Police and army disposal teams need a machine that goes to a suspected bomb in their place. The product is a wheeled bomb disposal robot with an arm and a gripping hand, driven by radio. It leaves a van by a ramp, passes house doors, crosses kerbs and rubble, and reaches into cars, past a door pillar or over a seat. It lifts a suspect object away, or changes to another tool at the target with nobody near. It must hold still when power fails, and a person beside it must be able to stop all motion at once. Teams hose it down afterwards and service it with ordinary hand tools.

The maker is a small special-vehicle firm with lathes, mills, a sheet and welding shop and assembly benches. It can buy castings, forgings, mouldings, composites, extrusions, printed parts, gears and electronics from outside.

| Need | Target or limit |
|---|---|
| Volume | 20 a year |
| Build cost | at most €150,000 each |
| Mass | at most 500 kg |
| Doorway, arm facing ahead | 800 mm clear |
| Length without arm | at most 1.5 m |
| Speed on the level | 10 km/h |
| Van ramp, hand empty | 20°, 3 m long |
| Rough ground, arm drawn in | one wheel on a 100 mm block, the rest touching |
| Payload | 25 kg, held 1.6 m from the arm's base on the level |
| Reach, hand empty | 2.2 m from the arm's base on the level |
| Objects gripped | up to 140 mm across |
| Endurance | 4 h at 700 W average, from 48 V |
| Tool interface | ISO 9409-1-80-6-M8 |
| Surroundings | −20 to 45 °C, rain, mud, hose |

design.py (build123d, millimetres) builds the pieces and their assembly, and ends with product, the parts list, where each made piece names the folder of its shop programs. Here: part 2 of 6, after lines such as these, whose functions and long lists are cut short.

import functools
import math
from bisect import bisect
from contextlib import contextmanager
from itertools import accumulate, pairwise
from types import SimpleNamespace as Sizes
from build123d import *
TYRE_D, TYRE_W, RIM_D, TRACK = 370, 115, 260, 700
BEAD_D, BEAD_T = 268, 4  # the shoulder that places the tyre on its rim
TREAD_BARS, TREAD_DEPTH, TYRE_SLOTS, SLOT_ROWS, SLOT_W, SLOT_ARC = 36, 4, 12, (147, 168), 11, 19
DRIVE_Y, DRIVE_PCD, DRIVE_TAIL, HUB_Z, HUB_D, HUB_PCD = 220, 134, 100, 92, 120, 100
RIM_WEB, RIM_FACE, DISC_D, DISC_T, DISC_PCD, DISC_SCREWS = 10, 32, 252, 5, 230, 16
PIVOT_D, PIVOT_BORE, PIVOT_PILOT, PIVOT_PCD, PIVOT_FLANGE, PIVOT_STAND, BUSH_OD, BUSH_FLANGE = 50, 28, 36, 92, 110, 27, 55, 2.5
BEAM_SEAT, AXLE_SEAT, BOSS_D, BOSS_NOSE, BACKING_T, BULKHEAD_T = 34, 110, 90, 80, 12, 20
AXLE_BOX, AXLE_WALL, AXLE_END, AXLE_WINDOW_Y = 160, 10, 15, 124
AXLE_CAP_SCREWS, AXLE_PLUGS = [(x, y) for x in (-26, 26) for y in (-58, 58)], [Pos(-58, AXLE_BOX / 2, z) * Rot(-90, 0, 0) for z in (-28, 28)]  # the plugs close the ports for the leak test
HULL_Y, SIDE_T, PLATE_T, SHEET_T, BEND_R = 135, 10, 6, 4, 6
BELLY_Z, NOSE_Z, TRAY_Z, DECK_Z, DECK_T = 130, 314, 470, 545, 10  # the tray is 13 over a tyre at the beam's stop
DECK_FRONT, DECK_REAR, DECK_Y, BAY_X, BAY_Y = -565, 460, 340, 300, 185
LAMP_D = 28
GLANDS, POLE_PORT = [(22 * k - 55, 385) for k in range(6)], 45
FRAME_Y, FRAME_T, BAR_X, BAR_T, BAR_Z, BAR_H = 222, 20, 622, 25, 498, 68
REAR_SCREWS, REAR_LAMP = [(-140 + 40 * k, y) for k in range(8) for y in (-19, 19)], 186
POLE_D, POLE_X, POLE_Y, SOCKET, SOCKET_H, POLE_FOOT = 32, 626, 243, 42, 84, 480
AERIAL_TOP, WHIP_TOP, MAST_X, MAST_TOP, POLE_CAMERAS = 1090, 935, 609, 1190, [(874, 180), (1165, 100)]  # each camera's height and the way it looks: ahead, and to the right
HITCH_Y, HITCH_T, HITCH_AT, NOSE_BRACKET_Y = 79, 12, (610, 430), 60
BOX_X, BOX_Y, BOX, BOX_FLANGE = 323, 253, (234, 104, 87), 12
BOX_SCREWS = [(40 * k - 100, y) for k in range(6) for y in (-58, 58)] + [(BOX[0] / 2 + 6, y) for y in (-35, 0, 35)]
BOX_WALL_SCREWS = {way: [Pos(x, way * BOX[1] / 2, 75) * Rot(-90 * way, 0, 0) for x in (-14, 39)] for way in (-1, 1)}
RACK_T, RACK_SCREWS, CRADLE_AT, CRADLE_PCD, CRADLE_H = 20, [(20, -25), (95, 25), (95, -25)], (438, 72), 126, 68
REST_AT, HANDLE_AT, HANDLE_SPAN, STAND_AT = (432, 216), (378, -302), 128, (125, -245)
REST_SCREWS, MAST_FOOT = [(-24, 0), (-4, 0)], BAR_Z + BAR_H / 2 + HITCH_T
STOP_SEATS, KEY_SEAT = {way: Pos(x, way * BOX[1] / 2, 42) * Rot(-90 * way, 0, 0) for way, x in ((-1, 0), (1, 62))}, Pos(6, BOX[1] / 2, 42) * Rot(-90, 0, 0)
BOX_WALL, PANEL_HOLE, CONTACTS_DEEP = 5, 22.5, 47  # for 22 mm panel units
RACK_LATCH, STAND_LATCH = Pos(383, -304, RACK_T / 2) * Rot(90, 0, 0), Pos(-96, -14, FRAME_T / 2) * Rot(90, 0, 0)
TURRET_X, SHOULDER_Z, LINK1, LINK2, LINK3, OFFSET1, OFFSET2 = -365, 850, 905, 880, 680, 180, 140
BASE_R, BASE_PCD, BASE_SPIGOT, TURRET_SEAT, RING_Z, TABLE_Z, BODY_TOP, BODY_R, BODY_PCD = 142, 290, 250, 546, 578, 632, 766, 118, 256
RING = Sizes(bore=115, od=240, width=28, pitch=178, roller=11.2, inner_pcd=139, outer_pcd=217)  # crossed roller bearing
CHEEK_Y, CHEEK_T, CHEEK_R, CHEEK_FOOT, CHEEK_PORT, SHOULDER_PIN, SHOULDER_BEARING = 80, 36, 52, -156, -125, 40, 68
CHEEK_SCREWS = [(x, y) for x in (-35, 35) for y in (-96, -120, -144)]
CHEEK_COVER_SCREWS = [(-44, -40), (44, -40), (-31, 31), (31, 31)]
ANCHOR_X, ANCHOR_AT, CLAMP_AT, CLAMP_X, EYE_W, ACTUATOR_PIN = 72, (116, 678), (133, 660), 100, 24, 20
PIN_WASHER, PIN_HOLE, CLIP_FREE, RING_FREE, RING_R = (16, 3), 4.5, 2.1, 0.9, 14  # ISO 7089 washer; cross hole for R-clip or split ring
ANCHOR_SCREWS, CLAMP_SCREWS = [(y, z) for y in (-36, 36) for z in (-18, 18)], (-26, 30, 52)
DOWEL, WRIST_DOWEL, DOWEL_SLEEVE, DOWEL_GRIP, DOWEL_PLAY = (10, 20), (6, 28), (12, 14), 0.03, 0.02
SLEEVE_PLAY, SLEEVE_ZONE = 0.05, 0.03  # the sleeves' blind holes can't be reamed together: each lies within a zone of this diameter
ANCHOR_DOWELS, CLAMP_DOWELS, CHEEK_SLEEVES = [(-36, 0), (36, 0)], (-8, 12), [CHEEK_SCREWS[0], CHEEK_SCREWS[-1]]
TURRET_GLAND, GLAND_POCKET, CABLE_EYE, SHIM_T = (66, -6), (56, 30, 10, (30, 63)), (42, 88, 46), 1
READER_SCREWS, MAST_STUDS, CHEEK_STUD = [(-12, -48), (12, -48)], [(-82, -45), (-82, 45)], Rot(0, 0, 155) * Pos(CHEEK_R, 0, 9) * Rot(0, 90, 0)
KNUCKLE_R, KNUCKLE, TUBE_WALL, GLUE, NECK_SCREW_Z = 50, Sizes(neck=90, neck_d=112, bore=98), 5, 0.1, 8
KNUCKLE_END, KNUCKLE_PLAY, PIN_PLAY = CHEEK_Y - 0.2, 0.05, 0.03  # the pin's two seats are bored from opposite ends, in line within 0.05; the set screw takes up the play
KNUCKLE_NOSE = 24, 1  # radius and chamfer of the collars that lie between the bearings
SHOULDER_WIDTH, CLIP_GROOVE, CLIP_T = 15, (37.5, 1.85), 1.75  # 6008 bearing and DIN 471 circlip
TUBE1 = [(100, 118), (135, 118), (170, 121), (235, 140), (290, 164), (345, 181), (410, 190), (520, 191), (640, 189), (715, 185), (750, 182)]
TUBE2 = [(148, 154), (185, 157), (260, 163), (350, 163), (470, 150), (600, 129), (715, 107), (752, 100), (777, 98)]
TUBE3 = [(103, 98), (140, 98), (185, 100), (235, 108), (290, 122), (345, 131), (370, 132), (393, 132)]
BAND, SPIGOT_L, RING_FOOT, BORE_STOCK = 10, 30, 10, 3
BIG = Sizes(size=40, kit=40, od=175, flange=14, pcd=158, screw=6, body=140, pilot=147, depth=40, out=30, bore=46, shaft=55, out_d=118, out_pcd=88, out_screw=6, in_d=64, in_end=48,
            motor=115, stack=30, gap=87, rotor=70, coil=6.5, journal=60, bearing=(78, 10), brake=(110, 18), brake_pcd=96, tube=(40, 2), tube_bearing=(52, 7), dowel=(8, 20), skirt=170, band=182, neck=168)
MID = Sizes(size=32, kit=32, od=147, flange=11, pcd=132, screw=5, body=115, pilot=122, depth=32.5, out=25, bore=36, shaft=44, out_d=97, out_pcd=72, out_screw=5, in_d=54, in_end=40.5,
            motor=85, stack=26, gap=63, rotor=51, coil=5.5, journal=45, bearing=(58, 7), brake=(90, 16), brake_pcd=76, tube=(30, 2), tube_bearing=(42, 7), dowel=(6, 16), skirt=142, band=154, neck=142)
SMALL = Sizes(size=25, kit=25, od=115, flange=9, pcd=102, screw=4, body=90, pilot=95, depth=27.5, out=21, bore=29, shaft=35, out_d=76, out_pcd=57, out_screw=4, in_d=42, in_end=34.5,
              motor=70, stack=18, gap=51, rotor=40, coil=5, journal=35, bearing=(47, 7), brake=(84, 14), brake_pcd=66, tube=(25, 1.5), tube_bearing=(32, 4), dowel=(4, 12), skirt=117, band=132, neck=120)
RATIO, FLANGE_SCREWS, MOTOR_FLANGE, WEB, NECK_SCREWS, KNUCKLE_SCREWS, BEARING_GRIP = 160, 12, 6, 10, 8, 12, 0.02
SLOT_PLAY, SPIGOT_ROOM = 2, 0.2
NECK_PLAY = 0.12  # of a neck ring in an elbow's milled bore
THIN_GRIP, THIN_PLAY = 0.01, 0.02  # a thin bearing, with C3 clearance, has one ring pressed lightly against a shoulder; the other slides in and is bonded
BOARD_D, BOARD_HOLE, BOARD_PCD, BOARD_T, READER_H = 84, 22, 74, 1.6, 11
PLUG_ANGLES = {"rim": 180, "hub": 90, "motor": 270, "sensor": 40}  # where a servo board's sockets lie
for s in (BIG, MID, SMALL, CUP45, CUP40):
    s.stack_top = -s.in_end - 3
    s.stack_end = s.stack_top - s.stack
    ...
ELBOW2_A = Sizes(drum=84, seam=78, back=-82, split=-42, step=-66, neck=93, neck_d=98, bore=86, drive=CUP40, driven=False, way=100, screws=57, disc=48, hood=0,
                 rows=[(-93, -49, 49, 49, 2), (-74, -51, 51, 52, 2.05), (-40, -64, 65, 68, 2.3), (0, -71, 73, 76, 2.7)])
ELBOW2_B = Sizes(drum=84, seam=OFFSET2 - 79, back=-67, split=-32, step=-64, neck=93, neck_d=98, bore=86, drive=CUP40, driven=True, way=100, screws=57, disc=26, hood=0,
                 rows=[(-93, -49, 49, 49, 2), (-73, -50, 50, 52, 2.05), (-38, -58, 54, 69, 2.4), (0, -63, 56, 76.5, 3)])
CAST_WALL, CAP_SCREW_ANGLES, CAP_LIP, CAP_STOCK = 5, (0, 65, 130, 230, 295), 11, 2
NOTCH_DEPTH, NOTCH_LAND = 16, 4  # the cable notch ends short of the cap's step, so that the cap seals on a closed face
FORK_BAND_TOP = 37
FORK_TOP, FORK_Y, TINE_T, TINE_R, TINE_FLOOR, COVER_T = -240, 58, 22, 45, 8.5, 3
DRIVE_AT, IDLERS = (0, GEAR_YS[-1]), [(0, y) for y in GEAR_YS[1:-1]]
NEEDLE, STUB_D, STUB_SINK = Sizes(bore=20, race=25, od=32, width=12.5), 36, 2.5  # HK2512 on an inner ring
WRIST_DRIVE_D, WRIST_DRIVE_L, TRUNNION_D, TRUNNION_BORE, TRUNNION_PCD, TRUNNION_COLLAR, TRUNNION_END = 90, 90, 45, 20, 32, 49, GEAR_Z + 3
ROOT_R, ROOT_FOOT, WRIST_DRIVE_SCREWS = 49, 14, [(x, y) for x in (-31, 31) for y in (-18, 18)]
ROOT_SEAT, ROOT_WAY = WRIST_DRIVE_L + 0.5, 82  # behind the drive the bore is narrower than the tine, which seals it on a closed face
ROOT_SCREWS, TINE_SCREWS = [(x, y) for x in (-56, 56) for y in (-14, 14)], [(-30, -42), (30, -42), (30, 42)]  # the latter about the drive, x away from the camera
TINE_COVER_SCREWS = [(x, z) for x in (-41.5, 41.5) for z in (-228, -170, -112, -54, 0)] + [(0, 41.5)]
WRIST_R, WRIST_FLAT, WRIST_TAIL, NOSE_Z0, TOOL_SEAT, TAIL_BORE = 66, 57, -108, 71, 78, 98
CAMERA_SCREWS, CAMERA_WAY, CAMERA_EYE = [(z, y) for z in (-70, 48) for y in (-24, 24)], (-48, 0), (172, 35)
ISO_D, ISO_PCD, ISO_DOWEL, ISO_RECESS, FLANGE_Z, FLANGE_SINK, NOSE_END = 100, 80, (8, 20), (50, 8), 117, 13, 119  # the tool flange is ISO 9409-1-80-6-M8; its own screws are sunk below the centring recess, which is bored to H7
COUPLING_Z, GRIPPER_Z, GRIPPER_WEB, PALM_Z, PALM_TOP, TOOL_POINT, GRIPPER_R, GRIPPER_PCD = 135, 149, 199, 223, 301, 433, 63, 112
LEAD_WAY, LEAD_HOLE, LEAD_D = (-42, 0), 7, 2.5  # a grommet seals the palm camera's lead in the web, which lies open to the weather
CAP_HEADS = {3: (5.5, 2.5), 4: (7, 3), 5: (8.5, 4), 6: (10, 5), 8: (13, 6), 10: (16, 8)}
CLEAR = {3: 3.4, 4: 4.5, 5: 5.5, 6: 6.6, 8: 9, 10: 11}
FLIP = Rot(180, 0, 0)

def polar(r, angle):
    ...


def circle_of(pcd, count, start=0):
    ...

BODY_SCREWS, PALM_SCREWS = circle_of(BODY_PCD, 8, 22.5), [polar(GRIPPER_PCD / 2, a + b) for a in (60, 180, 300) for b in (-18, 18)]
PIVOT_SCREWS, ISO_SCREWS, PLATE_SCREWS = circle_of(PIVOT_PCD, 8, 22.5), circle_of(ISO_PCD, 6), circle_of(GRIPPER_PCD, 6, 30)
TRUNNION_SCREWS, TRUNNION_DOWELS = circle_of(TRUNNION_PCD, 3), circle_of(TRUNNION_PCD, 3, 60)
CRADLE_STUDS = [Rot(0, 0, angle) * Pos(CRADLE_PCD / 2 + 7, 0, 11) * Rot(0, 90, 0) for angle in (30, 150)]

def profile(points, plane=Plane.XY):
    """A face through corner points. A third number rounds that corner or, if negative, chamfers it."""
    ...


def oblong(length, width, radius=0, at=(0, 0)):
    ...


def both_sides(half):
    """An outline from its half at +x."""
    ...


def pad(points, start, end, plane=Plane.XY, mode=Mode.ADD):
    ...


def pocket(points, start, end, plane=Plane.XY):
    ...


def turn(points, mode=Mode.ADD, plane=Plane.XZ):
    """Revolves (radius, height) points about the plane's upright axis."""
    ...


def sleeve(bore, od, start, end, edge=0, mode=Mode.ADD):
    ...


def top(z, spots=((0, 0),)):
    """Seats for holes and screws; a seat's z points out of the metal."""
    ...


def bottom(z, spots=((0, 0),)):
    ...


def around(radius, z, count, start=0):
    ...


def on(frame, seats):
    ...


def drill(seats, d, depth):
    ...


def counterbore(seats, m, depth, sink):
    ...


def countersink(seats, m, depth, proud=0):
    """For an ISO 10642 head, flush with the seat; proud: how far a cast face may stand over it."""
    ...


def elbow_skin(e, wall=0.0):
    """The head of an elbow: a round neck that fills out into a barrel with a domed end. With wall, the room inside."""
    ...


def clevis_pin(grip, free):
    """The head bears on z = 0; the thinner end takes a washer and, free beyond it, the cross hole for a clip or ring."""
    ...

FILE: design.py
def make_axle_boss():  # welded into both walls of the box
    step = AXLE_BOX - AXLE_WALL
    with BuildPart() as hub:
        turn([(BUSH_OD / 2, 0, -0.5), (BOSS_D / 2, 0, -0.5), (BOSS_D / 2, step, -0.5), (BOSS_NOSE / 2, step), (BOSS_NOSE / 2, AXLE_BOX, -0.5), (34, AXLE_BOX, -0.5), (34, AXLE_SEAT), (BUSH_OD / 2, AXLE_SEAT, -0.5)])
        drill(around(BOSS_D / 2, AXLE_SEAT + 28, 2), 18, 16)  # the wheels' cables leave here
    return hub.part


def make_axle_cap():
    with BuildPart() as cap:
        pad(oblong(84, 140, 8), 0, SHEET_T)
        drill(top(SHEET_T, AXLE_CAP_SCREWS), CLEAR[5], SHEET_T)
    return cap.part


def make_rim():  # z = 0 lies on the hub
    r, back = RIM_D / 2, TRACK / 2 - TYRE_W - DRIVE_Y - HUB_Z
    with BuildPart() as rim:
        turn([(20, 0), (HUB_D / 2 + 0.05, 0), (HUB_D / 2 + 0.05, -4, -0.5), (r - 7, -4, 6), (r - 7, back, -1), (BEAD_D / 2, back, -0.5), (BEAD_D / 2, back + BEAD_T, -0.5), (r, back + BEAD_T),
              (r, RIM_FACE, -1), (104, RIM_FACE, -0.5), (104, RIM_WEB), (20, RIM_WEB)])
        drill(top(RIM_WEB, circle_of(HUB_PCD, 6)), CLEAR[10], RIM_WEB)
        drill(top(RIM_FACE, circle_of(DISC_PCD, DISC_SCREWS)), 5, 14)
    return rim.part


def make_hub_disc():
    with BuildPart() as disc:
        turn([(0, 0), (DISC_D / 2, 0), (DISC_D / 2, DISC_T, -1), (104, DISC_T, -0.5), (104, DISC_T - 1), (52, DISC_T - 1), (52, DISC_T - 2), (0, DISC_T - 2)])
        countersink(top(DISC_T, circle_of(DISC_PCD, DISC_SCREWS)), 5, DISC_T)
    return disc.part


def make_tyre():  # airless: two staggered rows of slots give the spring
    with BuildPart() as tyre:
        with BuildSketch(Plane.XY.offset(-TYRE_W / 2)):
            Circle(TYRE_D / 2)
            with PolarLocations(TYRE_D / 2, TREAD_BARS, 5):
                Rectangle(2 * TREAD_DEPTH, 9, mode=Mode.SUBTRACT)
            Circle(RIM_D / 2 + 0.1, mode=Mode.SUBTRACT)
            for row, radius in enumerate(SLOT_ROWS):
                for k in range(TYRE_SLOTS):
                    start = (k + row / 2) * 360 / TYRE_SLOTS
                    SlotArc(Edge.make_circle(radius, start_angle=start, end_angle=start + SLOT_ARC), SLOT_W, mode=Mode.SUBTRACT)
        extrude(amount=TYRE_W)
        turn([(0, -TYRE_W / 2), (TYRE_D / 2 + 1, -TYRE_W / 2, -8), (TYRE_D / 2 + 1, TYRE_W / 2, -8), (0, TYRE_W / 2)], Mode.INTERSECT)
        drill(bottom(-TYRE_W / 2), BEAD_D + 1, BEAD_T)
    return tyre.part


# ======== Rear frame, poles and tool rack ========

def make_frame_arm():
    with BuildPart() as arm:
        pad([(DECK_REAR, TRAY_Z - 48), (505, TRAY_Z - 48, 10), (BAR_X - 15, BAR_Z - BAR_H / 2), (BAR_X, BAR_Z - BAR_H / 2), (BAR_X, BAR_Z + 16), (BAR_X - 15, BAR_Z + 16), (500, TRAY_Z + 4, 10), (DECK_REAR, TRAY_Z + 4)], 0, FRAME_T)
    return arm.part


def make_rear_bar():
    with BuildPart() as bar:
        pad(oblong(2 * FRAME_Y, BAR_H), -BAR_T, 0)
        drill(top(0, REAR_SCREWS), 4, 12)
        drill(top(0, [(-REAR_LAMP, 0), (REAR_LAMP, 0)]), 8.5, BAR_T)
    return bar.part


def make_pole_socket():
    floor = POLE_FOOT - BAR_Z + BAR_H / 2
    with BuildPart() as socket:
        pad([(-SOCKET / 2, -SOCKET / 2, 12), (SOCKET / 2, -SOCKET / 2, 3), (SOCKET / 2, SOCKET / 2, 3), (-SOCKET / 2, SOCKET / 2, 12)], 0, SOCKET_H)
        drill(top(SOCKET_H), POLE_D + 0.2, SOCKET_H - floor)
        drill(top(floor), 12.5, floor)
        drill(around(SOCKET / 2, SOCKET_H - 14, 1), 5, 8)
    return socket.part


def make_pole_sleeve():
    with BuildPart() as collar:
        sleeve(POLE_D + 0.1, 39, 0, 54, 0.8)
    return collar.part


def pole(length, ports=()):
    """ports: height and direction of the holes by which cables leave."""
    with BuildPart() as tube:
        sleeve(POLE_D - 4, POLE_D, 0, length)
        for z, angle in ports:
            drill(around(POLE_D / 2, z, 1, angle), 8.5, 6)
    return tube.part


def make_aerial_pole():
    return pole(AERIAL_TOP - POLE_FOOT, [(AERIAL_TOP - POLE_FOOT - POLE_PORT, 180)])


def make_whip_pole():
    return pole(WHIP_TOP - POLE_FOOT)


def make_camera_pole():
    return pole(MAST_TOP - MAST_FOOT - 10, [(z - MAST_FOOT - 10 - POLE_PORT, angle) for z, angle in POLE_CAMERAS])


def make_aerial_bracket():  # z = 0 lies on the pole's end
    with BuildPart() as bracket:
        pad(oblong(SOCKET, SOCKET, 8), -34, 14)
        pad([(SOCKET / 2, -SOCKET / 2, 8), (SOCKET / 2, SOCKET / 2, 8), (-SOCKET / 2, SOCKET / 2, 8), (-50, 13, 8), (-50, -13, 8), (-SOCKET / 2, -SOCKET / 2, 8)], 2, 14)
        drill(bottom(-34), POLE_D + 0.2, 34)
        drill(top(14, [(-34, 0)]), 10, 12)
        drill(around(SOCKET / 2, -12, 1), 5, 8)
    return bracket.part


def make_pole_cap():
    with BuildPart() as cap:
        turn([(POLE_D / 2 + 0.05, -18, -0.5), (19, -18, -1), (19, 4), (14, 14), (4, 14), (4, 0), (POLE_D / 2 + 0.05, 0)])  # M8 for the whip
    return cap.part


def make_mast_shelf():
    with BuildPart() as shelf:
        pad(oblong(76, 100, 8), 0, HITCH_T)
        drill(top(HITCH_T, circle_of(60, 4, 45)), 5, HITCH_T)
        drill(top(HITCH_T), 16, HITCH_T)
    return shelf.part


def make_mast_foot():
    with BuildPart() as foot:
        turn([(8, 0), (36, 0), (36, 8, -1), (23, 8, 1), (23, 70, -1), (POLE_D / 2 + 0.1, 70, -0.5), (POLE_D / 2 + 0.1, 10), (8, 10)])
        drill(top(8, circle_of(60, 4, 45)), CLEAR[5], 8)
        drill(around(23, 50, 1, 90), 6, 10)
    return foot.part


def make_camera_collar():
    with BuildPart() as collar:
        sleeve(POLE_D + 0.2, 45, -21, 21, 1)
        drill(around(22.5, 0, 2), 6, 10)
    return collar.part


def make_control_box_left(way=-1):
    length, width, height = BOX
    with BuildPart() as box:
        pad(oblong(length + BOX_FLANGE, width + 2 * BOX_FLANGE, 6, (BOX_FLANGE / 2, 0)), 0, 5)
        pad([(-length / 2, -width / 2 + 10, 8), (-72, -width / 2 + 10, 9), (-62, -width / 2, 9), (length / 2, -width / 2, 4), (length / 2, width / 2, 4), (-62, width / 2, 9), (-72, width / 2 - 10, 9), (-length / 2, width / 2 - 10, 8)], 5, height)
        pocket([(-length / 2 + 6, -width / 2 + 16, 14), (-40, -width / 2 + 16, 14), (-20, BOX_WALL - width / 2, 14), (length / 2 - 6, BOX_WALL - width / 2, 14), (length / 2 - 6, width / 2 - BOX_WALL, 14), (-20, width / 2 - BOX_WALL, 14),
                (-40, width / 2 - 16, 14), (-length / 2 + 6, width / 2 - 16, 14)], 0, height - 18)
        drill(top(5, BOX_SCREWS), CLEAR[5], 5)
        drill(top(height, RACK_SCREWS), 6, 15.5)
        drill(BOX_WALL_SCREWS[way], 4, 13)
        drill([STOP_SEATS[way]], PANEL_HOLE, 8)
        if way > 0:
            drill([KEY_SEAT], PANEL_HOLE, 8)
    return box.part


def make_control_box_right():
    return make_control_box_left(1)


def cradle_posts(way):
    return [(CRADLE_AT[0] + x, way * (CRADLE_AT[1] + y)) for x, y in circle_of(CRADLE_PCD, 3, 90)]


def make_rack_plate():
    half = [(345, 190, 10), (300, 205, 10), (300, 318, 6), (455, 318, 6), (455, 195, 10), (514, 140, 10)]
    with BuildPart() as plate:
        pad(half + [(p[0], -p[1], p[2]) for p in reversed(half)], 0, RACK_T)
        for way in (-1, 1):
            drill(top(RACK_T, [(CRADLE_AT[0], way * CRADLE_AT[1])]), 106, RACK_T)
            drill(top(RACK_T, cradle_posts(way)), 5, RACK_T)
            counterbore(on(Pos(BOX_X, way * BOX_Y), top(RACK_T, RACK_SCREWS)), 6, RACK_T, 7)
            drill(on(Pos(REST_AT[0], way * REST_AT[1]), top(RACK_T, REST_SCREWS)), 5, RACK_T)
        counterbore(on(Pos(*HANDLE_AT), bottom(0, [(-HANDLE_SPAN / 2, 0), (HANDLE_SPAN / 2, 0)])), 6, RACK_T, 15)
        pocket(oblong(36, 30, 4, (RACK_LATCH.position.X, RACK_LATCH.position.Y - 15)), 0, RACK_T)  # the plunger's knob lies in a notch
        drill([RACK_LATCH], 8, 16)
    return plate.part


def make_cradle_post():
    with BuildPart() as post:
        sleeve(7, 14, 0, CRADLE_H, 0.5)
    return post.part


def make_cradle_ring():
    with BuildPart() as ring:
        sleeve(CRADLE_PCD - 14, CRADLE_PCD + 14, 0, 22, 1)
        counterbore(top(22, circle_of(CRADLE_PCD, 3, 90)), 5, 22, 12)
        drill(CRADLE_STUDS, 8, 15)
    return ring.part


def make_tool_rest():
    with BuildPart() as rest:
        pad(oblong(42, 32, 6, (-14, 0)), 0, 30)
        pad(oblong(76, 32, 6, (3, 0)), 30, 52)
        counterbore(top(52, REST_SCREWS), 5, 52, 12)
        drill(top(52, [(26, 0)]), 12, 22)
    return rest.part


def make_guide_pin():
    with BuildPart() as pin:
        turn([(0, -20), (6.02, -20, -0.8), (6.02, 0), (8, 0), (8, 36, -2), (0, 36)])
    return pin.part


def make_tool_stand():
    with BuildPart() as stand:
        turn([(22, 0), (46, 0), (46, 58, -2), (22, 58)])
        drill(top(58, circle_of(64, 3)), CLEAR[6], 58)
    return stand.part


def make_stand_plate():
    with BuildPart() as plate:
        pad([(50, -50, 25), (50, 50, 25), (-40, 50, 15), (-60, 14, 10), (-112, 14, 5), (-112, -14, 5), (-60, -14, 10), (-40, -50, 15)], 0, FRAME_T)
        counterbore(top(FRAME_T, circle_of(64, 3)), 6, FRAME_T, 7)
        drill(top(FRAME_T), 36.2, FRAME_T)
        drill([STAND_LATCH], 8, 16)
    return plate.part


def make_stand_cap():
    with BuildPart() as cap:
        turn([(0, -14), (18, -14, -1), (18, 0), (40, 0), (40, 7, -1), (28, 7), (28, 16, -2), (0, 16)])
    return cap.part


# ======== Joint cartridges: the same pieces in five sizes ========

def flange_spots(s):
    return circle_of(s.pcd, FLANGE_SCREWS, 15)


def output_spots(s):
    return circle_of(s.out_pcd, FLANGE_SCREWS, 15)


def dowel_spots(s):
    return circle_of(s.out_pcd, 2)

def output_holes(s, face, at=Location()):
    """Screw holes, dowel hole and dowel slot in what sits on a reducer's output; face: the height from which they go down to it."""
    (slot, hole), width = dowel_spots(s), s.dowel[0] + DOWEL_PLAY
    drill(on(at, top(face, output_spots(s))), CLEAR[s.out_screw], face - s.out)
    drill(on(at, top(face, [hole])), width, face - s.out)
    pocket(oblong(width + SLOT_PLAY, width, width / 2, slot), s.out, face, Plane(at))


def slot_centres(s, face, at=Location()):
    """Of the dowel slot's round ends, on both faces."""
    x, y = dowel_spots(s)[0]
    return [(at * Pos(x + way * SLOT_PLAY / 2, y, z)).position for z in (s.out, face) for way in (-1, 1)]


def set_screw_seats(s):
    return around(s.in_d / 2 + 4, 3 - s.in_end, 2, 90)


def lead_port(s):
    return around(s.motor / 2 + 4, s.stack_end - 3.4, 1, -PLUG_ANGLES["motor"] + 25)


def make_motor_housing(s):
    skin, step, seat = s.motor / 2 + 4, -s.depth - 1, (s.bearing[0] + THIN_PLAY) / 2
    with BuildPart() as housing:
        turn([(s.body / 2 + 0.02, 0, -0.5), (s.od / 2, 0, -0.5), (s.od / 2, -MOTOR_FLANGE, -0.5), (s.pilot / 2 - 0.02, -MOTOR_FLANGE), (s.pilot / 2 - 0.02, step - 4, -1), (skin, step - 4), (skin, s.tail, -0.5),
              (s.bearing[0] / 2 - 2, s.tail), (s.bearing[0] / 2 - 2, s.wall - s.bearing[1]), (seat, s.wall - s.bearing[1]), (seat, s.wall, -0.5),
              (s.motor / 2 - 1.5, s.wall), (s.motor / 2 - 1.5, s.stack_end), (s.motor / 2 + 0.025, s.stack_end), (s.motor / 2 + 0.025, step, -0.5), (s.body / 2 + 0.02, step)])
        drill(top(0, flange_spots(s)), CLEAR[s.screw], MOTOR_FLANGE)
        drill(bottom(s.tail, circle_of(s.brake_pcd, 3, 60)), 4, 8.5)
        drill(lead_port(s), 5.5, 8)
    return housing.part


def shaft_flat(s, clear=0.0):
    """The flat that turns the brake's hub."""
    return oblong(10, s.journal, at=(s.journal / 2 + 4 + clear, 0))


def make_rotor_shaft(s):
    cup, r, end = s.in_d / 2 + 4, (s.journal + THIN_GRIP) / 2, s.brake_end - 5
    seat, mouth = (s.tube_bearing[0] - THIN_GRIP) / 2, s.tube_seat + s.tube_bearing[1] + 1
    with BuildPart() as shaft:
        turn([(s.in_d / 2 + 0.02, 6.5 - s.in_end, -0.3), (cup, 6.5 - s.in_end, -0.3), (cup, s.stack_top), (s.rotor / 2 - 0.015, s.stack_top), (s.rotor / 2 - 0.015, s.wall + 1, -0.5), (r + 1.5, s.wall + 1), (r + 1.5, s.wall),
              (r, s.wall), (r, end, -0.5), (s.bore / 2 + 0.25, end, -0.5), (s.bore / 2 + 0.25, s.tube_seat), (seat, s.tube_seat), (seat, mouth), (seat + 0.3, mouth + 1), (seat + 0.3, -s.in_end), (s.in_d / 2 + 0.02, -s.in_end)])
        pocket(shaft_flat(s), end, s.tail)
        drill(set_screw_seats(s), 4, 6)
    return shaft.part


def make_cable_tube(s):  # its flange is bonded to the output and its tail runs in a bearing; it keeps the cable off the rotor and carries the output's encoder ring
    inner, r, end = s.tube[0] / 2 - s.tube[1], s.tube[0] / 2 - 0.015, s.brake_end - 5
    with BuildPart() as tube:
        turn([(inner, end, -0.5), (r, end, -0.5), (r, s.out), (s.bore / 2 - 0.5, s.out), (s.bore / 2 - 0.5, s.out + 2.5, -0.5), (inner, s.out + 2.5, -1)])
    return tube.part


def output_recess(s):
    """Profile of what sits on a reducer's output, from the rim inward: the skirt round the seal, the face for its lip, then the recess for the spigot."""
    return [(s.skirt / 2, s.flange + 2, -0.5), (s.skirt / 2, s.out - 2), (s.out_d / 2 + SPIGOT_ROOM, s.out - 2, -0.5), (s.out_d / 2 + SPIGOT_ROOM, s.out)]


def link_seats(d, z, screws=NECK_SCREWS):
    """The screws that clock a ring in a link's end and back up its glue; z is the middle of the spigot."""
    return around(d / 2 - 0.6, z, screws, 180 / screws)


def make_drive_ring(s):  # bonded and screwed into a link's end; carries a roll cartridge
    spigot = s.band / 2 - TUBE_WALL - GLUE
    with BuildPart() as ring:
        turn([(s.od / 2 + 0.3, s.flange + 1, -0.5), (s.band / 2, s.flange + 1, -0.5), (s.band / 2, -RING_FOOT), (spigot, -RING_FOOT), (spigot, -RING_FOOT - SPIGOT_L, -1),
              (s.pilot / 2 + 0.02, -RING_FOOT - SPIGOT_L), (s.pilot / 2 + 0.02, -MOTOR_FLANGE, -0.5), (s.od / 2 + 0.3, -MOTOR_FLANGE)])
        drill(top(-MOTOR_FLANGE, flange_spots(s)), s.screw, 3 * s.screw)
        drill(link_seats(s.band, -RING_FOOT - SPIGOT_L / 2), 5, 20)
    return ring.part


def make_neck_ring(s):  # on a roll's output; the elbow's neck slips over it
    r = (s.neck - NECK_PLAY) / 2
    with BuildPart() as ring:
        turn([*output_recess(s), (s.bore / 2, s.out), (s.bore / 2, s.out + WEB, -2), (r - 12, s.out + WEB), (r - 12, s.out + 20), (r, s.out + 20, -1), (r, s.out + 3), (s.band / 2, s.out + 3, -0.5), (s.band / 2, s.flange + 2, -0.5)])
        output_holes(s, s.out + WEB)
        drill(around(r, s.out + 3 + NECK_SCREW_Z, NECK_SCREWS, 180 / NECK_SCREWS), 5, 13)
    return ring.part


def end_ring(band, neck, screws=NECK_SCREWS, start=0):
    """Joins a link's thin end to a neck: z = 0 lies on the neck, the tube is bonded and screwed on above. start: the angle of the neck's first screw."""
    spigot, r = band / 2 - TUBE_WALL - GLUE, neck / 2 - 0.03
    with BuildPart() as ring:
        turn([(r - 10, -17), (r, -17, -1), (r, 0), (band / 2, 0, -0.5), (band / 2, BAND, -0.5), (spigot, BAND), (spigot, BAND + SPIGOT_L, -1), (spigot - 8, BAND + SPIGOT_L), (spigot - 8, BAND), (r - 10, 4)])
        drill(link_seats(band, BAND + SPIGOT_L / 2, screws), 5, 15)
        drill(around(r, -NECK_SCREW_Z, screws, start), 5, 12)
    return ring.part


def make_end_ring():
    return end_ring(ELBOW2_A.neck_d, ELBOW2_A.bore)


def make_shoulder_ring():
    return end_ring(TUBE1[0][1], KNUCKLE.bore, KNUCKLE_SCREWS, 180 / KNUCKLE_SCREWS)



def tube_line(rows):
    """A link's outline; where its first two rows are alike, it begins as a true cylinder."""
    points = [Vector(d / 2, 0, z) for z, d in rows]
    if rows[0][1] != rows[1][1]:
        return Wire([Edge.make_spline(points)])
    return Wire([Edge.make_line(*points[:2]), Edge.make_spline(points[1:], [(0, 0, 1), (points[-1] - points[-2]).normalized()])])


def tube_skin(rows, wall=0.0):
    """A link's outside or, with wall, its cored bore, which is straight at both ends and leaves stock there for the rings' seats."""
    line = tube_line(rows)
    edges, (first, last) = line.edges(), (line @ end - Vector(wall + BORE_STOCK * bool(wall), 0, 0) for end in (0, 1))
    if wall:
        low, high = first + Vector(0, 0, SPIGOT_L + 3), last - Vector(0, 0, SPIGOT_L + 3)
        inside = [spot - Vector(wall, 0, 0) for k in range(24) if low.Z + 20 < (spot := line @ (k / 24)).Z < high.Z - 20]
        edges = [Edge.make_line(first, low), Edge.make_spline([low, *inside, high]), Edge.make_line(high, last)]
    corners = [last, Vector(0, 0, last.Z), Vector(0, 0, first.Z), first]
    return Solid.revolve(Face(Wire([*edges, *(Edge.make_line(a, b) for a, b in zip(corners, corners[1:]))])), 360, Axis.Z)


def link_screws(rows, first=NECK_SCREWS):
    return link_seats(rows[0][1], rows[0][0] + SPIGOT_L / 2, first) + link_seats(rows[-1][1], rows[-1][0] - SPIGOT_L / 2)


def hollow_link(rows, first=NECK_SCREWS):
    """The core, then a bored seat and a ring of screws at each end."""
    add(tube_skin(rows, TUBE_WALL), mode=Mode.SUBTRACT)
    drill(bottom(rows[0][0]), rows[0][1] - 2 * TUBE_WALL, SPIGOT_L + 1)
    drill(top(rows[-1][0]), rows[-1][1] - 2 * TUBE_WALL, SPIGOT_L + 1)
    countersink(link_screws(rows, first), 5, 9, 2)


def clamp_seats(places):
    return [Pos(CLAMP_X, 0, CLAMP_AT[1] + z) * Rot(0, 90, 0) for z in places]


def clamp_pad():
    """As cast, with draft and stock."""
    low, high = CLAMP_AT[1] - 42, CLAMP_AT[1] + 88
    extrude(profile([(80, low - 8), (CLAMP_X + 2.7, low), (CLAMP_X + 2.7, high), (80, high)], Plane.XZ), amount=25, both=True, taper=1.5)


def make_upper_link():
    with BuildPart() as link:
        add(tube_skin(TUBE1))
        clamp_pad()
        pocket(oblong(20, 60, at=(CLAMP_X + 10, 0)), 0, LINK1)
        hollow_link(TUBE1, KNUCKLE_SCREWS)
        drill(clamp_seats(CLAMP_SCREWS), 8, 18)
        drill(clamp_seats(CLAMP_DOWELS), DOWEL[0] - DOWEL_GRIP, 18)
    return link.part


def make_middle_link():
    with BuildPart() as link:
        add(tube_skin(TUBE2))
        hollow_link(TUBE2)
    return link.part


def make_fore_link():
    with BuildPart() as link:
        add(tube_skin(TUBE3))
        hollow_link(TUBE3)
    return link.part


def neck_frame(e):
    """On the neck's end face, z along the link and away from the joint."""
    return Pos(-e.neck, 0, 0) * Rot(0, -90, 0)


def neck_seats(e, screws=NECK_SCREWS):
    """On the second elbow's thin necks the place under the drum, where bending brings no load, has no screw."""
    thin = e in (ELBOW2_A, ELBOW2_B)
    return on(neck_frame(e), around(e.neck_d / 2 - 0.6, -NECK_SCREW_Z, screws, 0 if thin else 180 / screws)[thin:])


def cartridge_frame(e):
    """Where the elbow's cartridge lies in this housing."""
    s = e.drive
    return Pos(0, 0, e.seam + s.flange + 2) * FLIP if e.driven else Pos(0, 0, e.seam - 1 - s.flange)


def neck_spots(e):
    """The two screws at a cast cap's neck end."""
    return [] if e.hood else [(e.step + 9, y) for y in (-20, 20)]


def cap_spots(e):
    return [polar(e.screws, angle) for angle in CAP_SCREW_ANGLES] + neck_spots(e)


def cap_side(e, gap=0.0):
    """All that lies on the cap's side of the split."""
    return Solid.make_box(300, 300, 100, Plane((e.step + gap, -150, e.split - 100)))


def elbow_outside(e, stock=0.0):
    """The housing as a full solid; stock lies on the drum's end and on the split."""
    ring = e.seam - (24 if e.driven else 38)
    with BuildPart() as head:
        add(elbow_skin(e))
        turn([(0, ring - 30), (e.drum - 14, ring - 30), (e.drum, ring), (e.drum, e.seam + stock), (0, e.seam + stock)])
        if e.hood:
            sleeve(0, 2 * e.hood, e.split - stock, 0)
        else:
            add(cap_side(e).moved(Pos(stock, 0, -stock)), mode=Mode.SUBTRACT)
    return head.part


def elbow_room(e):
    """What the core leaves: the inside of the head, between the cap's lip and the ring or web that takes the reducer."""
    s = e.drive
    roof = e.seam + s.flange + 2 - s.out - WEB - 2 if e.driven else e.seam - 1 - s.flange - MOTOR_FLANGE - 3 * s.screw - 3
    with BuildPart() as room:
        add(elbow_skin(e, CAST_WALL + 1))
        if e.hood:
            sleeve(0, 2 * (e.hood - CAST_WALL - 1), e.split, 0)
        pad([(17 - e.neck, -150), (150, -150), (150, 150), (17 - e.neck, 150)], e.split + CAP_LIP, roof, mode=Mode.INTERSECT)
        add(Solid.make_cylinder(e.bore / 2 - 3, 19, Plane(neck_frame(e) * Pos(0, 0, -18))))
        sleeve(0, e.way, e.split - 1, e.split + CAP_LIP + 2)
        if not e.driven:
            reach = min(e.way / 2 + NOTCH_DEPTH, -e.step - NOTCH_LAND)
            pad(oblong(reach, 20, 8, (-reach / 2, 0)), e.split - 1, e.split + CAP_LIP + 2)  # cable notch
    return room.part


def elbow_housing(e):
    s, at = e.drive, cartridge_frame(e)
    with BuildPart() as housing:
        add(elbow_outside(e))
        add(elbow_room(e), mode=Mode.SUBTRACT)
        drill([neck_frame(e)], e.bore, 18)
        countersink(neck_seats(e), 5, 9, 3.2)
        drill(bottom(e.split, cap_spots(e)), 4, CAP_LIP - 1)
        if e.driven:
            heads = (s.out_pcd + CAP_HEADS[s.out_screw][0] + 1) / 2
            turn([(0, s.flange + 1), (s.skirt / 2, s.flange + 1), *(p[:2] for p in output_recess(s)[1:]), (s.bore / 2, s.out), (s.bore / 2, s.out + WEB),
                  (heads, s.out + WEB), (heads, s.out + WEB + 4), (0, s.out + WEB + 4)], Mode.SUBTRACT, Plane(at * Rot(90, 0, 0)))
            output_holes(s, s.out + WEB, at)
        else:
            drill(top(e.seam), s.od + 0.6, s.flange + 1 + MOTOR_FLANGE)
            drill(on(at, top(0)), s.pilot + 0.04, s.depth + 8)
            drill(on(at, top(-MOTOR_FLANGE, flange_spots(s))), s.screw, 3 * s.screw)
    return housing.part


def cap_seat(e):
    """Height of the spot faces under the cap's screws."""
    return e.split - 8


def cap_recesses(e):
    """The screws' seats, each with x toward where it opens."""
    return [Pos(x, y, cap_seat(e)) * Rot(0, 0, angle if x > 0 else math.copysign(90, y)) for angle, (x, y) in zip(CAP_SCREW_ANGLES, cap_spots(e))]


def cap_outside(e):
    """A dome with a raised disc and panel. Its seat and its face toward the neck carry stock."""
    panel, parting = [(0, e.disc + 9), (e.step + 16, 0.44 * e.neck_d - 22), (e.step + 16, 22 - 0.44 * e.neck_d), (0, -e.disc - 9)], e.split + CAP_STOCK
    with BuildPart() as cap:
        add(elbow_skin(e))
        add(elbow_skin(e, -2) & Solid.extrude(profile([(x, y, 6) for x, y in panel], Plane.XY.offset(e.split - 6)), (0, 0, -80)))
        turn([(0, e.split - 4), (e.disc + 6, e.split - 4), (e.disc, e.back, 2), (e.disc - 6, e.back), (e.disc - 9, e.back + 2), (0, e.back + 2)])
        pad([(e.step - 3, parting), (150, parting), (150, parting - 70), (e.step - 1, parting - 70)], -150, 150, Plane.XZ, Mode.INTERSECT)
    return cap.part


def cap_room(e):
    mouth = e.split + CAP_STOCK + 1
    with BuildPart() as room:
        add(elbow_skin(e, 4) & Solid.make_cone(e.way / 2 + 1, e.way / 2 - 2, 80, Plane((0, 0, mouth), z_dir=(0, 0, -1))))
        if not e.driven:  # room for the servo board's plugs, and a cable notch
            add(Solid.make_cone(e.disc - 5, e.disc - 7, mouth - e.back - 6, Plane((0, 0, mouth), z_dir=(0, 0, -1))))
            add(elbow_skin(e, 4.5) & Solid.make_cone(11, 9, 60, Plane((-e.way / 2 - 1, 0, mouth), z_dir=(0, 0, -1))))
    return room.part


def elbow_cap(e):
    with BuildPart() as cap:
        add(cap_outside(e))
        add(cap_room(e), mode=Mode.SUBTRACT)
        add(cap_side(e, 0.5), mode=Mode.INTERSECT)
        drill(top(e.split, cap_spots(e)), CLEAR[4], 8)
        for at in cap_recesses(e):
            pocket(oblong(40, 9, 4.5, (15.5, 0)), -50, 0, Plane(at))
        drill(bottom(cap_seat(e) - 50, neck_spots(e)), 9, 50)
    return cap.part


# ======== Turret and shoulder: z is measured from the floor ========

def make_turret_base():
    host, rim = TURRET_SEAT - MOTOR_FLANGE, RING_Z + RING.width
    with BuildPart() as base:
        turn([(BIG.pilot / 2 + 0.02, host - 22), (BASE_SPIGOT / 2, host - 22, -1), (BASE_SPIGOT / 2, DECK_Z), (BASE_PCD / 2 + 12, DECK_Z), (BASE_PCD / 2 + 12, DECK_Z + 12, -1), (BASE_R, DECK_Z + 12), (BASE_R, rim, -1),
              (RING.od / 2 + 0.02, rim, -1), (RING.od / 2 + 0.02, RING_Z), (96, RING_Z), (96, host), (BIG.pilot / 2 + 0.02, host, -0.5)])
        for k in range(12):  # a flute over each screw leaves ribs between them
            pocket(oblong(30, 38, 9, (BASE_PCD / 2 + 5, 0)), DECK_Z + 12, rim, Plane.XY.rotated((0, 0, 15 + 30 * k)))
        fillet([edge for edge in base.edges().filter_by(Axis.Z) if abs(math.hypot(edge.center().X, edge.center().Y) - BASE_R) < 0.01 and edge.center().X < BASE_R - 0.1], 0.5)  # the ribs' edges are broken
        drill(top(DECK_Z + 12, circle_of(BASE_PCD, 12, 15)), CLEAR[10], 12)
        drill(top(RING_Z, circle_of(RING.outer_pcd, 12)), 8, 20)
        drill(top(host, flange_spots(BIG)), BIG.screw, 3 * BIG.screw)
    return base.part


def make_turret_table():  # the body's screw holes are blind, so that the seal's lip runs on an unbroken, turned face
    out, ring = TURRET_SEAT + BIG.out, RING_Z + RING.width
    with BuildPart() as table:
        turn([(BIG.bore / 2, out + SHIM_T), (RING.bore / 2 - 0.02, out + SHIM_T, -1), (RING.bore / 2 - 0.02, ring), (86, ring), (86, ring + 3), (138, ring + 3, -1), (138, TABLE_Z, -0.5), (60, TABLE_Z), (60, TABLE_Z + 4, -0.5), (52, TABLE_Z + 4),
              (52, out + WEB), (BIG.bore / 2, out + WEB, -2)])
        drill(top(out + WEB, output_spots(BIG)), CLEAR[6], WEB)
        counterbore(top(TABLE_Z, circle_of(RING.inner_pcd, 12)), 8, TABLE_Z - ring, 8.5)
        drill(top(TABLE_Z, BODY_SCREWS), 8, 18)
    return table.part


def make_turret_shim():  # lapped to the gap that is measured with the table down on its bearing, so that the reducer takes only torque
    with BuildPart() as shim:
        sleeve(BIG.bore + 2, RING.bore - 3, 0, SHIM_T)
        drill(top(SHIM_T, output_spots(BIG)), CLEAR[BIG.out_screw], SHIM_T)
    return shim.part


def cheek_frame(way):
    """On the cheek's inner face at the shoulder axis, z outward and y up."""
    return Pos(0, way * CHEEK_Y, SHOULDER_Z) * Rot(0, 0, 90 + 90 * way) * Rot(90, 0, 0)


def anchor_frame():
    return Pos(ANCHOR_X, 0, ANCHOR_AT[1]) * Rot(90, 0, 0) * Rot(0, 90, 0)


def make_turret_body():
    with BuildPart() as body:
        turn([(60.05, TABLE_Z, -0.5), (138, TABLE_Z, -0.5), (138, TABLE_Z + 12, -1), (BODY_R, TABLE_Z + 12), (BODY_R, BODY_TOP - 30), (BODY_R - 12, BODY_TOP, 8), (0, BODY_TOP), (0, BODY_TOP - 16), (60.05, BODY_TOP - 16)])
        pocket(oblong(100, 300, at=(ANCHOR_X + 50, 0)), TABLE_Z + 12, BODY_TOP)
        for way in (-1, 1):
            pocket(oblong(300, 60, at=(0, way * (CHEEK_Y + 30))), SHOULDER_Z + CHEEK_FOOT, BODY_TOP)
            drill(on(cheek_frame(way), top(0, CHEEK_SCREWS)), 8, 24)
            drill(on(cheek_frame(way), top(0, CHEEK_SLEEVES)), DOWEL_SLEEVE[0] - DOWEL_GRIP, DOWEL_SLEEVE[1] / 2 + 1)
            drill(on(cheek_frame(way), top(0, [(0, CHEEK_PORT)])), 24, 30)
        drill(on(anchor_frame(), top(0, ANCHOR_SCREWS)), 8, 18)
        drill(on(anchor_frame(), top(0, ANCHOR_DOWELS)), DOWEL[0] - DOWEL_GRIP, DOWEL[1] / 2 + 2)
        pocket(oblong(*GLAND_POCKET), TABLE_Z, ANCHOR_AT[1] + 8)
        drill(on(anchor_frame(), top(0, [TURRET_GLAND])), 12, 16)  # M12 x 1.5
        drill(top(TABLE_Z + 12, BODY_SCREWS), CLEAR[8], 12)
        drill(bottom(BODY_TOP - 16, circle_of(BOARD_PCD, 3)), 3, 9)
        drill(top(BODY_TOP, MAST_STUDS), 8, 16)
    return body.part


def cheek_outline():
    return both_sides([(CHEEK_R, CHEEK_FOOT, 4), (CHEEK_R, CHEEK_R, CHEEK_R)])


def make_cheek():
    with BuildPart() as cheek:
        pad(cheek_outline(), 0, CHEEK_T)
        drill(bottom(0), SHOULDER_BEARING - BEARING_GRIP, SHOULDER_WIDTH)
        drill(top(CHEEK_T), 74, CHEEK_T - 18)
        drill(top(18), 62, 3)
        pocket(oblong(40, -CHEEK_PORT + 20, 18, (0, CHEEK_PORT / 2 - 10)), 18, CHEEK_T)
        drill(top(18, [(0, CHEEK_PORT)]), 24, 18)
        counterbore(top(CHEEK_T, CHEEK_SCREWS), 8, CHEEK_T, 5)
        drill(bottom(0, CHEEK_SLEEVES), DOWEL_SLEEVE[0] + SLEEVE_PLAY, DOWEL_SLEEVE[1] / 2 + 1)
        drill(top(CHEEK_T, CHEEK_COVER_SCREWS), 4, 12)
        drill(top(18, READER_SCREWS), 3, 9)
        drill([CHEEK_STUD], 6, 12)
    return cheek.part


def make_cheek_cover():
    with BuildPart() as cover:
        pad(cheek_outline(), 0, SHEET_T)
        drill(top(SHEET_T, CHEEK_SCREWS), 14.5, SHEET_T)
        countersink(top(SHEET_T, CHEEK_COVER_SCREWS), 4, SHEET_T)
        drill(top(SHEET_T, [(0, CHEEK_PORT + 8)]), 22.3, SHEET_T)  # accessory socket
    return cover.part


def knuckle_outside(stock=0.0):
    with BuildPart() as knuckle:
        sleeve(0, 2 * KNUCKLE_R, -KNUCKLE_END - stock, KNUCKLE_END + stock)
        turn([(0, 6), (KNUCKLE_R - 4, 6), (KNUCKLE.neck_d / 2, KNUCKLE.neck - 30), (KNUCKLE.neck_d / 2, KNUCKLE.neck + stock), (0, KNUCKLE.neck + stock)], plane=Plane(Rot(0, -90, 0) * Rot(90, 0, 0)))
    return knuckle.part


def knuckle_room(stock=0.0):
    with BuildPart() as room:
        turn([(0, -28), (24, -28), (34, 4), (KNUCKLE.bore / 2 - 3, KNUCKLE.neck - 24), (KNUCKLE.bore / 2 - 3, KNUCKLE.neck + stock), (0, KNUCKLE.neck + stock)], plane=Plane(Rot(0, -90, 0) * Rot(90, 0, 0)))
    return room.part


def make_knuckle():
    r, lead = KNUCKLE_NOSE
    with BuildPart() as knuckle:
        add(knuckle_outside())
        add(knuckle_room(), mode=Mode.SUBTRACT)
        drill([neck_frame(KNUCKLE)], KNUCKLE.bore, 18)
        countersink(neck_seats(KNUCKLE, KNUCKLE_SCREWS), 5, 9, 3.2)
        drill(top(CHEEK_Y), SHOULDER_PIN + KNUCKLE_PLAY, 2 * CHEEK_Y)
        for way in (-1, 1):  # only the bearings' inner rings are touched, and a chamfer leads in between them
            turn([(r - lead, way * KNUCKLE_END), (r, way * (KNUCKLE_END - lead)), (r, way * (KNUCKLE_END - 2)), (KNUCKLE_R + 1, way * (KNUCKLE_END - 2)), (KNUCKLE_R + 1, way * KNUCKLE_END)], Mode.SUBTRACT)
        drill(around(KNUCKLE_R, 60, 1, 90), 8, KNUCKLE_R - 15)
    return knuckle.part


def make_shoulder_pin():  # its head and a circlip hold it between the bearings
    r, face, (groove, width), end = (SHOULDER_PIN - PIN_PLAY) / 2, CHEEK_Y + SHOULDER_WIDTH, CLIP_GROOVE, CHEEK_Y + 26
    with BuildPart() as pin:
        turn([(12, -face - 2.5, -1), (23, -face - 2.5, -0.5), (23, -face), (r, -face), (r, face + 0.1), (groove / 2, face + 0.1), (groove / 2, face + 0.1 + width), (r, face + 0.1 + width), (r, end, -1), (12, end, -1)])
        drill(around(SHOULDER_PIN / 2, 0, 1, 180), 20, 16)  # the cable leaves here
    return pin.part


def make_anchor():
    reach = ANCHOR_AT[0] - ANCHOR_X
    with BuildPart() as anchor:
        pad(oblong(96, 60, 6), 0, 14)
        for way in (-1, 1):
            pad([(-22, 14), (22, 14), (22, reach + 22, 22), (-22, reach + 22, 22)], *sorted((way * (EYE_W / 2 + 0.5), way * 25)), Plane.YZ)
        drill(around(25, reach, 1), ACTUATOR_PIN, 50)
        drill(top(14, ANCHOR_SCREWS), CLEAR[8], 14)
        drill(top(14, ANCHOR_DOWELS), DOWEL[0] + DOWEL_PLAY, 14)
    return anchor.part


def make_actuator_clamp():  # z = 0 lies on the link's pad, y runs along the link from the pin
    reach = CLAMP_AT[0] - CLAMP_X
    with BuildPart() as clamp:
        pad([(-40, 0), (86, 0), (86, 14, 4), (62, reach + 17, 10), (-18, reach + 17, 12), (-40, 14, 4)], -25, 25, Plane.YZ)
        pocket(oblong(EYE_W + 1, 200), 12, 60)
        drill(on(Pos(0, 0), around(25, reach, 1)) + on(Pos(0, 50), around(25, reach, 1)), ACTUATOR_PIN, 50)  # the upper hole is a second lever
        counterbore(top(12, [(0, z) for z in CLAMP_SCREWS]), 8, 12, 5)
        drill(top(12, [(0, z) for z in CLAMP_DOWELS]), DOWEL[0] + DOWEL_PLAY, 12)
    return clamp.part


def make_actuator_pin():
    with BuildPart() as pin:
        clevis_pin(50, RING_FREE)
    return pin.part


# ======== Wrist ========

def make_fork_band():
    s = SMALL
    with BuildPart() as band:
        turn([*output_recess(s), (s.bore / 2, s.out), (s.bore / 2, s.out + 4), (s.bore / 2 + 7, FORK_BAND_TOP), (s.band / 2 + 1, FORK_BAND_TOP, -1), (s.band / 2 + 1, s.flange + 2, -1)])
        output_holes(s, FORK_BAND_TOP)
        drill(top(FORK_BAND_TOP, output_spots(s)), 8.5, FORK_BAND_TOP - s.out - WEB)
        drill(top(FORK_BAND_TOP, ROOT_SCREWS), 6, 14)
    return band.part


def tine_frame(way):
    """On a tine's inner face at the wrist axis: z outward, y toward the tool."""
    return Pos(0, way * FORK_Y, 0) * Rot(0, 0, 90 + 90 * way) * Rot(90, 0, 0)


def tine_screws(way):
    return [(way * x, DRIVE_AT[1] + y) for x, y in TINE_SCREWS]


def make_fork_root():  # round on the side that the camera swings to
    low = DRIVE_AT[1] + ROOT_R
    with BuildPart() as root:
        pad([(-ROOT_R, FORK_TOP), (ROOT_R, FORK_TOP), (ROOT_R, low, ROOT_R), (-ROOT_R, low, 4)], -FORK_Y, FORK_Y, Plane.XZ)
        pad(oblong(126, 44, 8), FORK_TOP, FORK_TOP + ROOT_FOOT)
        drill(on(tine_frame(1), top(0, [DRIVE_AT])), WRIST_DRIVE_D + 0.2, ROOT_SEAT)
        drill(on(tine_frame(1), top(0, [DRIVE_AT])), ROOT_WAY, 2 * FORK_Y)
        pocket(oblong(14, 62, 7, (0, -22)), FORK_TOP, FORK_TOP + 6)  # cable way, which opens behind the drive
        pocket(oblong(14, 20, 7, (0, -43)), FORK_TOP, FORK_TOP + 13)
        drill(top(FORK_TOP + ROOT_FOOT, ROOT_SCREWS), CLEAR[6], ROOT_FOOT)
        for way in (-1, 1):
            drill(on(tine_frame(way), top(0, tine_screws(way))), 6, 18)
    return root.part


def tine_outline(inset=0):
    return both_sides([(TINE_R - inset, FORK_TOP + inset * 0.3, 9 if inset else 5), (TINE_R - inset, TINE_R - inset, TINE_R - inset)])


def tine_case(way):
    pad(tine_outline(), 0, TINE_T)
    pocket(tine_outline(7), TINE_FLOOR, TINE_T)
    drill(top(TINE_FLOOR), MID.bearing[0] + THIN_PLAY, MID.bearing[1])
    drill(top(TINE_FLOOR), 54, TINE_FLOOR)
    countersink(top(TINE_FLOOR, tine_screws(way)), 6, TINE_FLOOR)
    drill(top(TINE_T, TINE_COVER_SCREWS), 3, 9)


def make_tine():  # the gears' case
    with BuildPart() as tine:
        tine_case(1)
        drill(top(TINE_FLOOR, [DRIVE_AT]), 40.05, TINE_FLOOR)
        countersink(on(Pos(*DRIVE_AT), top(TINE_FLOOR, WRIST_DRIVE_SCREWS)), 5, TINE_FLOOR)
        drill(top(TINE_FLOOR, IDLERS), STUB_D, STUB_SINK)
        countersink(bottom(0, IDLERS), 8, TINE_FLOOR)
    return tine.part

def make_cable_tine():  # holds the cable's slack loop
    with BuildPart() as tine:
        tine_case(-1)
        drill(top(TINE_FLOOR, [DRIVE_AT]), 40, TINE_FLOOR)
    return tine.part


def make_idler_stub():  # z = 0 lies level with the tine's floor
    collar, r = STUB_D / 2 - 0.015, NEEDLE.bore / 2 - 0.015
    with BuildPart() as stub:
        turn([(0, -STUB_SINK), (collar, -STUB_SINK, -0.3), (collar, 0), (r, 0), (r, NEEDLE.width, -0.5), (0, NEEDLE.width)])
        drill(top(NEEDLE.width), 8, NEEDLE.width + STUB_SINK)
    return stub.part


def make_tine_cover():
    with BuildPart() as cover:
        pad(tine_outline(), 0, COVER_T)
        drill(top(COVER_T, TINE_COVER_SCREWS), CLEAR[3], COVER_T)
    return cover.part


def make_trunnion():  # z = 0 lies on the wrist box
    r, seat, end = (TRUNNION_D + THIN_GRIP) / 2, FORK_Y + TINE_FLOOR - WRIST_FLAT, FORK_Y + TRUNNION_END - WRIST_FLAT
    with BuildPart() as trunnion:
        turn([(TRUNNION_BORE / 2, 0, -1), (r, 0, -0.5), (r, seat), (TRUNNION_COLLAR / 2, seat), (TRUNNION_COLLAR / 2, end, -0.3), (TRUNNION_BORE / 2, end, -1)])
        drill(top(end, TRUNNION_SCREWS), CLEAR[6], end)
        drill(top(end, TRUNNION_DOWELS), WRIST_DOWEL[0] + DOWEL_PLAY, end)
    return trunnion.part


def wrist_flats(start, end):
    for k in range(4):
        pocket(oblong(20, 120, at=(WRIST_FLAT + 10, 0)), start, end, Plane.XY.rotated((0, 0, 90 * k)))


def camera_frame():
    """On the wrist box's top flat: z outward, x toward the tool."""
    return Pos(WRIST_FLAT, 0, 0) * Rot(0, 0, 180) * Rot(0, -90, 0)


def make_wrist_box():
    s, host = SMALL, TOOL_SEAT - MOTOR_FLANGE
    with BuildPart() as box:
        turn([(s.pilot / 2 + 0.02, 17), (TAIL_BORE / 2, 14), (TAIL_BORE / 2, WRIST_TAIL, -0.5), (WRIST_R, WRIST_TAIL, -0.5), (WRIST_R, NOSE_END, -4), (s.skirt / 2, NOSE_END, -0.5), (s.skirt / 2, host), (s.pilot / 2 + 0.02, host, -0.5)])
        wrist_flats(WRIST_TAIL, NOSE_Z0)
        drill(top(host, flange_spots(s)), s.screw, 3 * s.screw)
        drill(bottom(WRIST_TAIL, circle_of(112, 4, 45)), 4, 12)
        for way in (-1, 1):
            drill(on(tine_frame(way), top(WRIST_FLAT - FORK_Y, TRUNNION_SCREWS)), 6, 14)
        drill(on(tine_frame(1), top(WRIST_FLAT - FORK_Y, TRUNNION_DOWELS)), WRIST_DOWEL[0] - DOWEL_GRIP, 14)
        drill(on(tine_frame(-1), top(WRIST_FLAT - FORK_Y)), 20, 14)
        drill(on(camera_frame(), top(0, CAMERA_SCREWS)), 4, 9)
        drill(on(camera_frame(), top(0, [CAMERA_WAY])), 16, 14)
    return box.part


def make_tail_cap():
    with BuildPart() as cap:
        turn([(0, 14), (33, 14), (45, 9), (45, -6), (TAIL_BORE / 2 - 0.05, -6, -0.5), (TAIL_BORE / 2 - 0.05, 0), (WRIST_R, 0), (WRIST_R, 7), (34, 19), (0, 19)])
        wrist_flats(0, 19)
        drill(top(19, circle_of(112, 4, 45)), 8.5, 13)
        drill(top(6, circle_of(112, 4, 45)), CLEAR[4], 6)
    return cap.part


def make_camera_housing():
    with BuildPart() as housing:
        pad([(-98, 0), (NOSE_Z0 - 2, 0), (NOSE_Z0 - 2, 17), (CAMERA_EYE[0], 17, 4), (CAMERA_EYE[0], 53, 4), (-80, 53, 6), (-98, 36, 6)], -34, 34, Plane.XZ)
        pocket(oblong(98, 60, 12, (-11, 0)), 0, 49)
        pocket(oblong(142, 32, 12, (-7, 0)), 0, 49)
        drill(around(*CAMERA_EYE, 1), LAMP_D + 0.2, 60)
        drill(around(*CAMERA_EYE, 1), 25, 120)
        counterbore(top(53, CAMERA_SCREWS), 4, 53, 33)
    return housing.part


# ======== Gripper: links and fingers are of quenched and tempered steel and spider and pins are hardened, so that one finger alone bears the drive's peak ========

def make_tool_flange():  # the skirt is the face for the seal's lip
    s, out, floor = SMALL, TOOL_SEAT + SMALL.out, FLANGE_Z - ISO_RECESS[1]
    with BuildPart() as flange:
        turn([(s.out_d / 2 + SPIGOT_ROOM, out - 2, -0.3), (s.skirt / 2 - 0.5, out - 2), (s.skirt / 2 - 0.5, out + 2, -0.5), (ISO_D / 2 - 0.02, out + 2), (ISO_D / 2 - 0.02, FLANGE_Z, -0.5), (ISO_RECESS[0] / 2, FLANGE_Z, -0.5), (ISO_RECESS[0] / 2, floor), (s.bore / 2, floor, -1),
              (s.bore / 2, out), (s.out_d / 2 + SPIGOT_ROOM, out)])
        output_holes(s, s.out + 7, Pos(0, 0, TOOL_SEAT))  # the dowels' hole and slot end below the recess
        drill(top(FLANGE_Z, output_spots(s)), 8, FLANGE_SINK)
        drill(top(FLANGE_Z, ISO_SCREWS), 8, FLANGE_Z - out + 2)
        drill(top(FLANGE_Z, [(0, ISO_PCD / 2)]), ISO_DOWEL[0] - DOWEL_GRIP, FLANGE_Z - out + 2)
    return flange.part


def port_seat():
    return around(GRIPPER_R - 7, GRIPPER_Z + 30, 1, -60)


def make_gripper_body():
    with BuildPart() as body:
        turn([(48, GRIPPER_Z, -0.5), (GRIPPER_R, GRIPPER_Z, -0.5), (GRIPPER_R, PALM_Z, -0.5), (48, PALM_Z, -0.5), (48, GRIPPER_WEB + 7), (12, GRIPPER_WEB + 7), (12, GRIPPER_WEB), (48, GRIPPER_WEB)])
        for k in range(6):  # long recesses
            pocket(oblong(30, 39, 6.5, (GRIPPER_R + 8, 0)), GRIPPER_Z, GRIPPER_WEB + 2, Plane.XY.rotated((0, 0, 60 * k)))
        drill(bottom(GRIPPER_Z, PLATE_SCREWS), 4, 12)
        drill(top(PALM_Z, PALM_SCREWS), 4, 12)
        drill(top(GRIPPER_WEB + 7, circle_of(58, 3, 60)), CLEAR[5], 7)
        drill(top(GRIPPER_WEB + 7, [LEAD_WAY]), LEAD_HOLE, 7)
        drill(port_seat(), 20, 12)
    return body.part


def make_port_cap():
    with BuildPart() as cap:
        turn([(0, -6), (10.025, -6, -0.6), (10.025, 0), (12.5, 0), (12.5, 6, -1), (0, 6)])
    return cap.part


def finger_frame(k):
    """The plane of a finger's linkage: x outward, y along the tool."""
    return Rot(0, 0, 120 * k) * Rot(90, 0, 0)


def valley(start, width, radius):
    """The gap between two of three arms that are width wide, from start outward."""
    turned = [Vector(x, -width / 2).rotate(Axis.Z, 120) for x in (80, start)]
    return [(start, width / 2, radius), (80, width / 2), polar(110, 60), (turned[0].X, turned[0].Y), (turned[1].X, turned[1].Y, radius)]
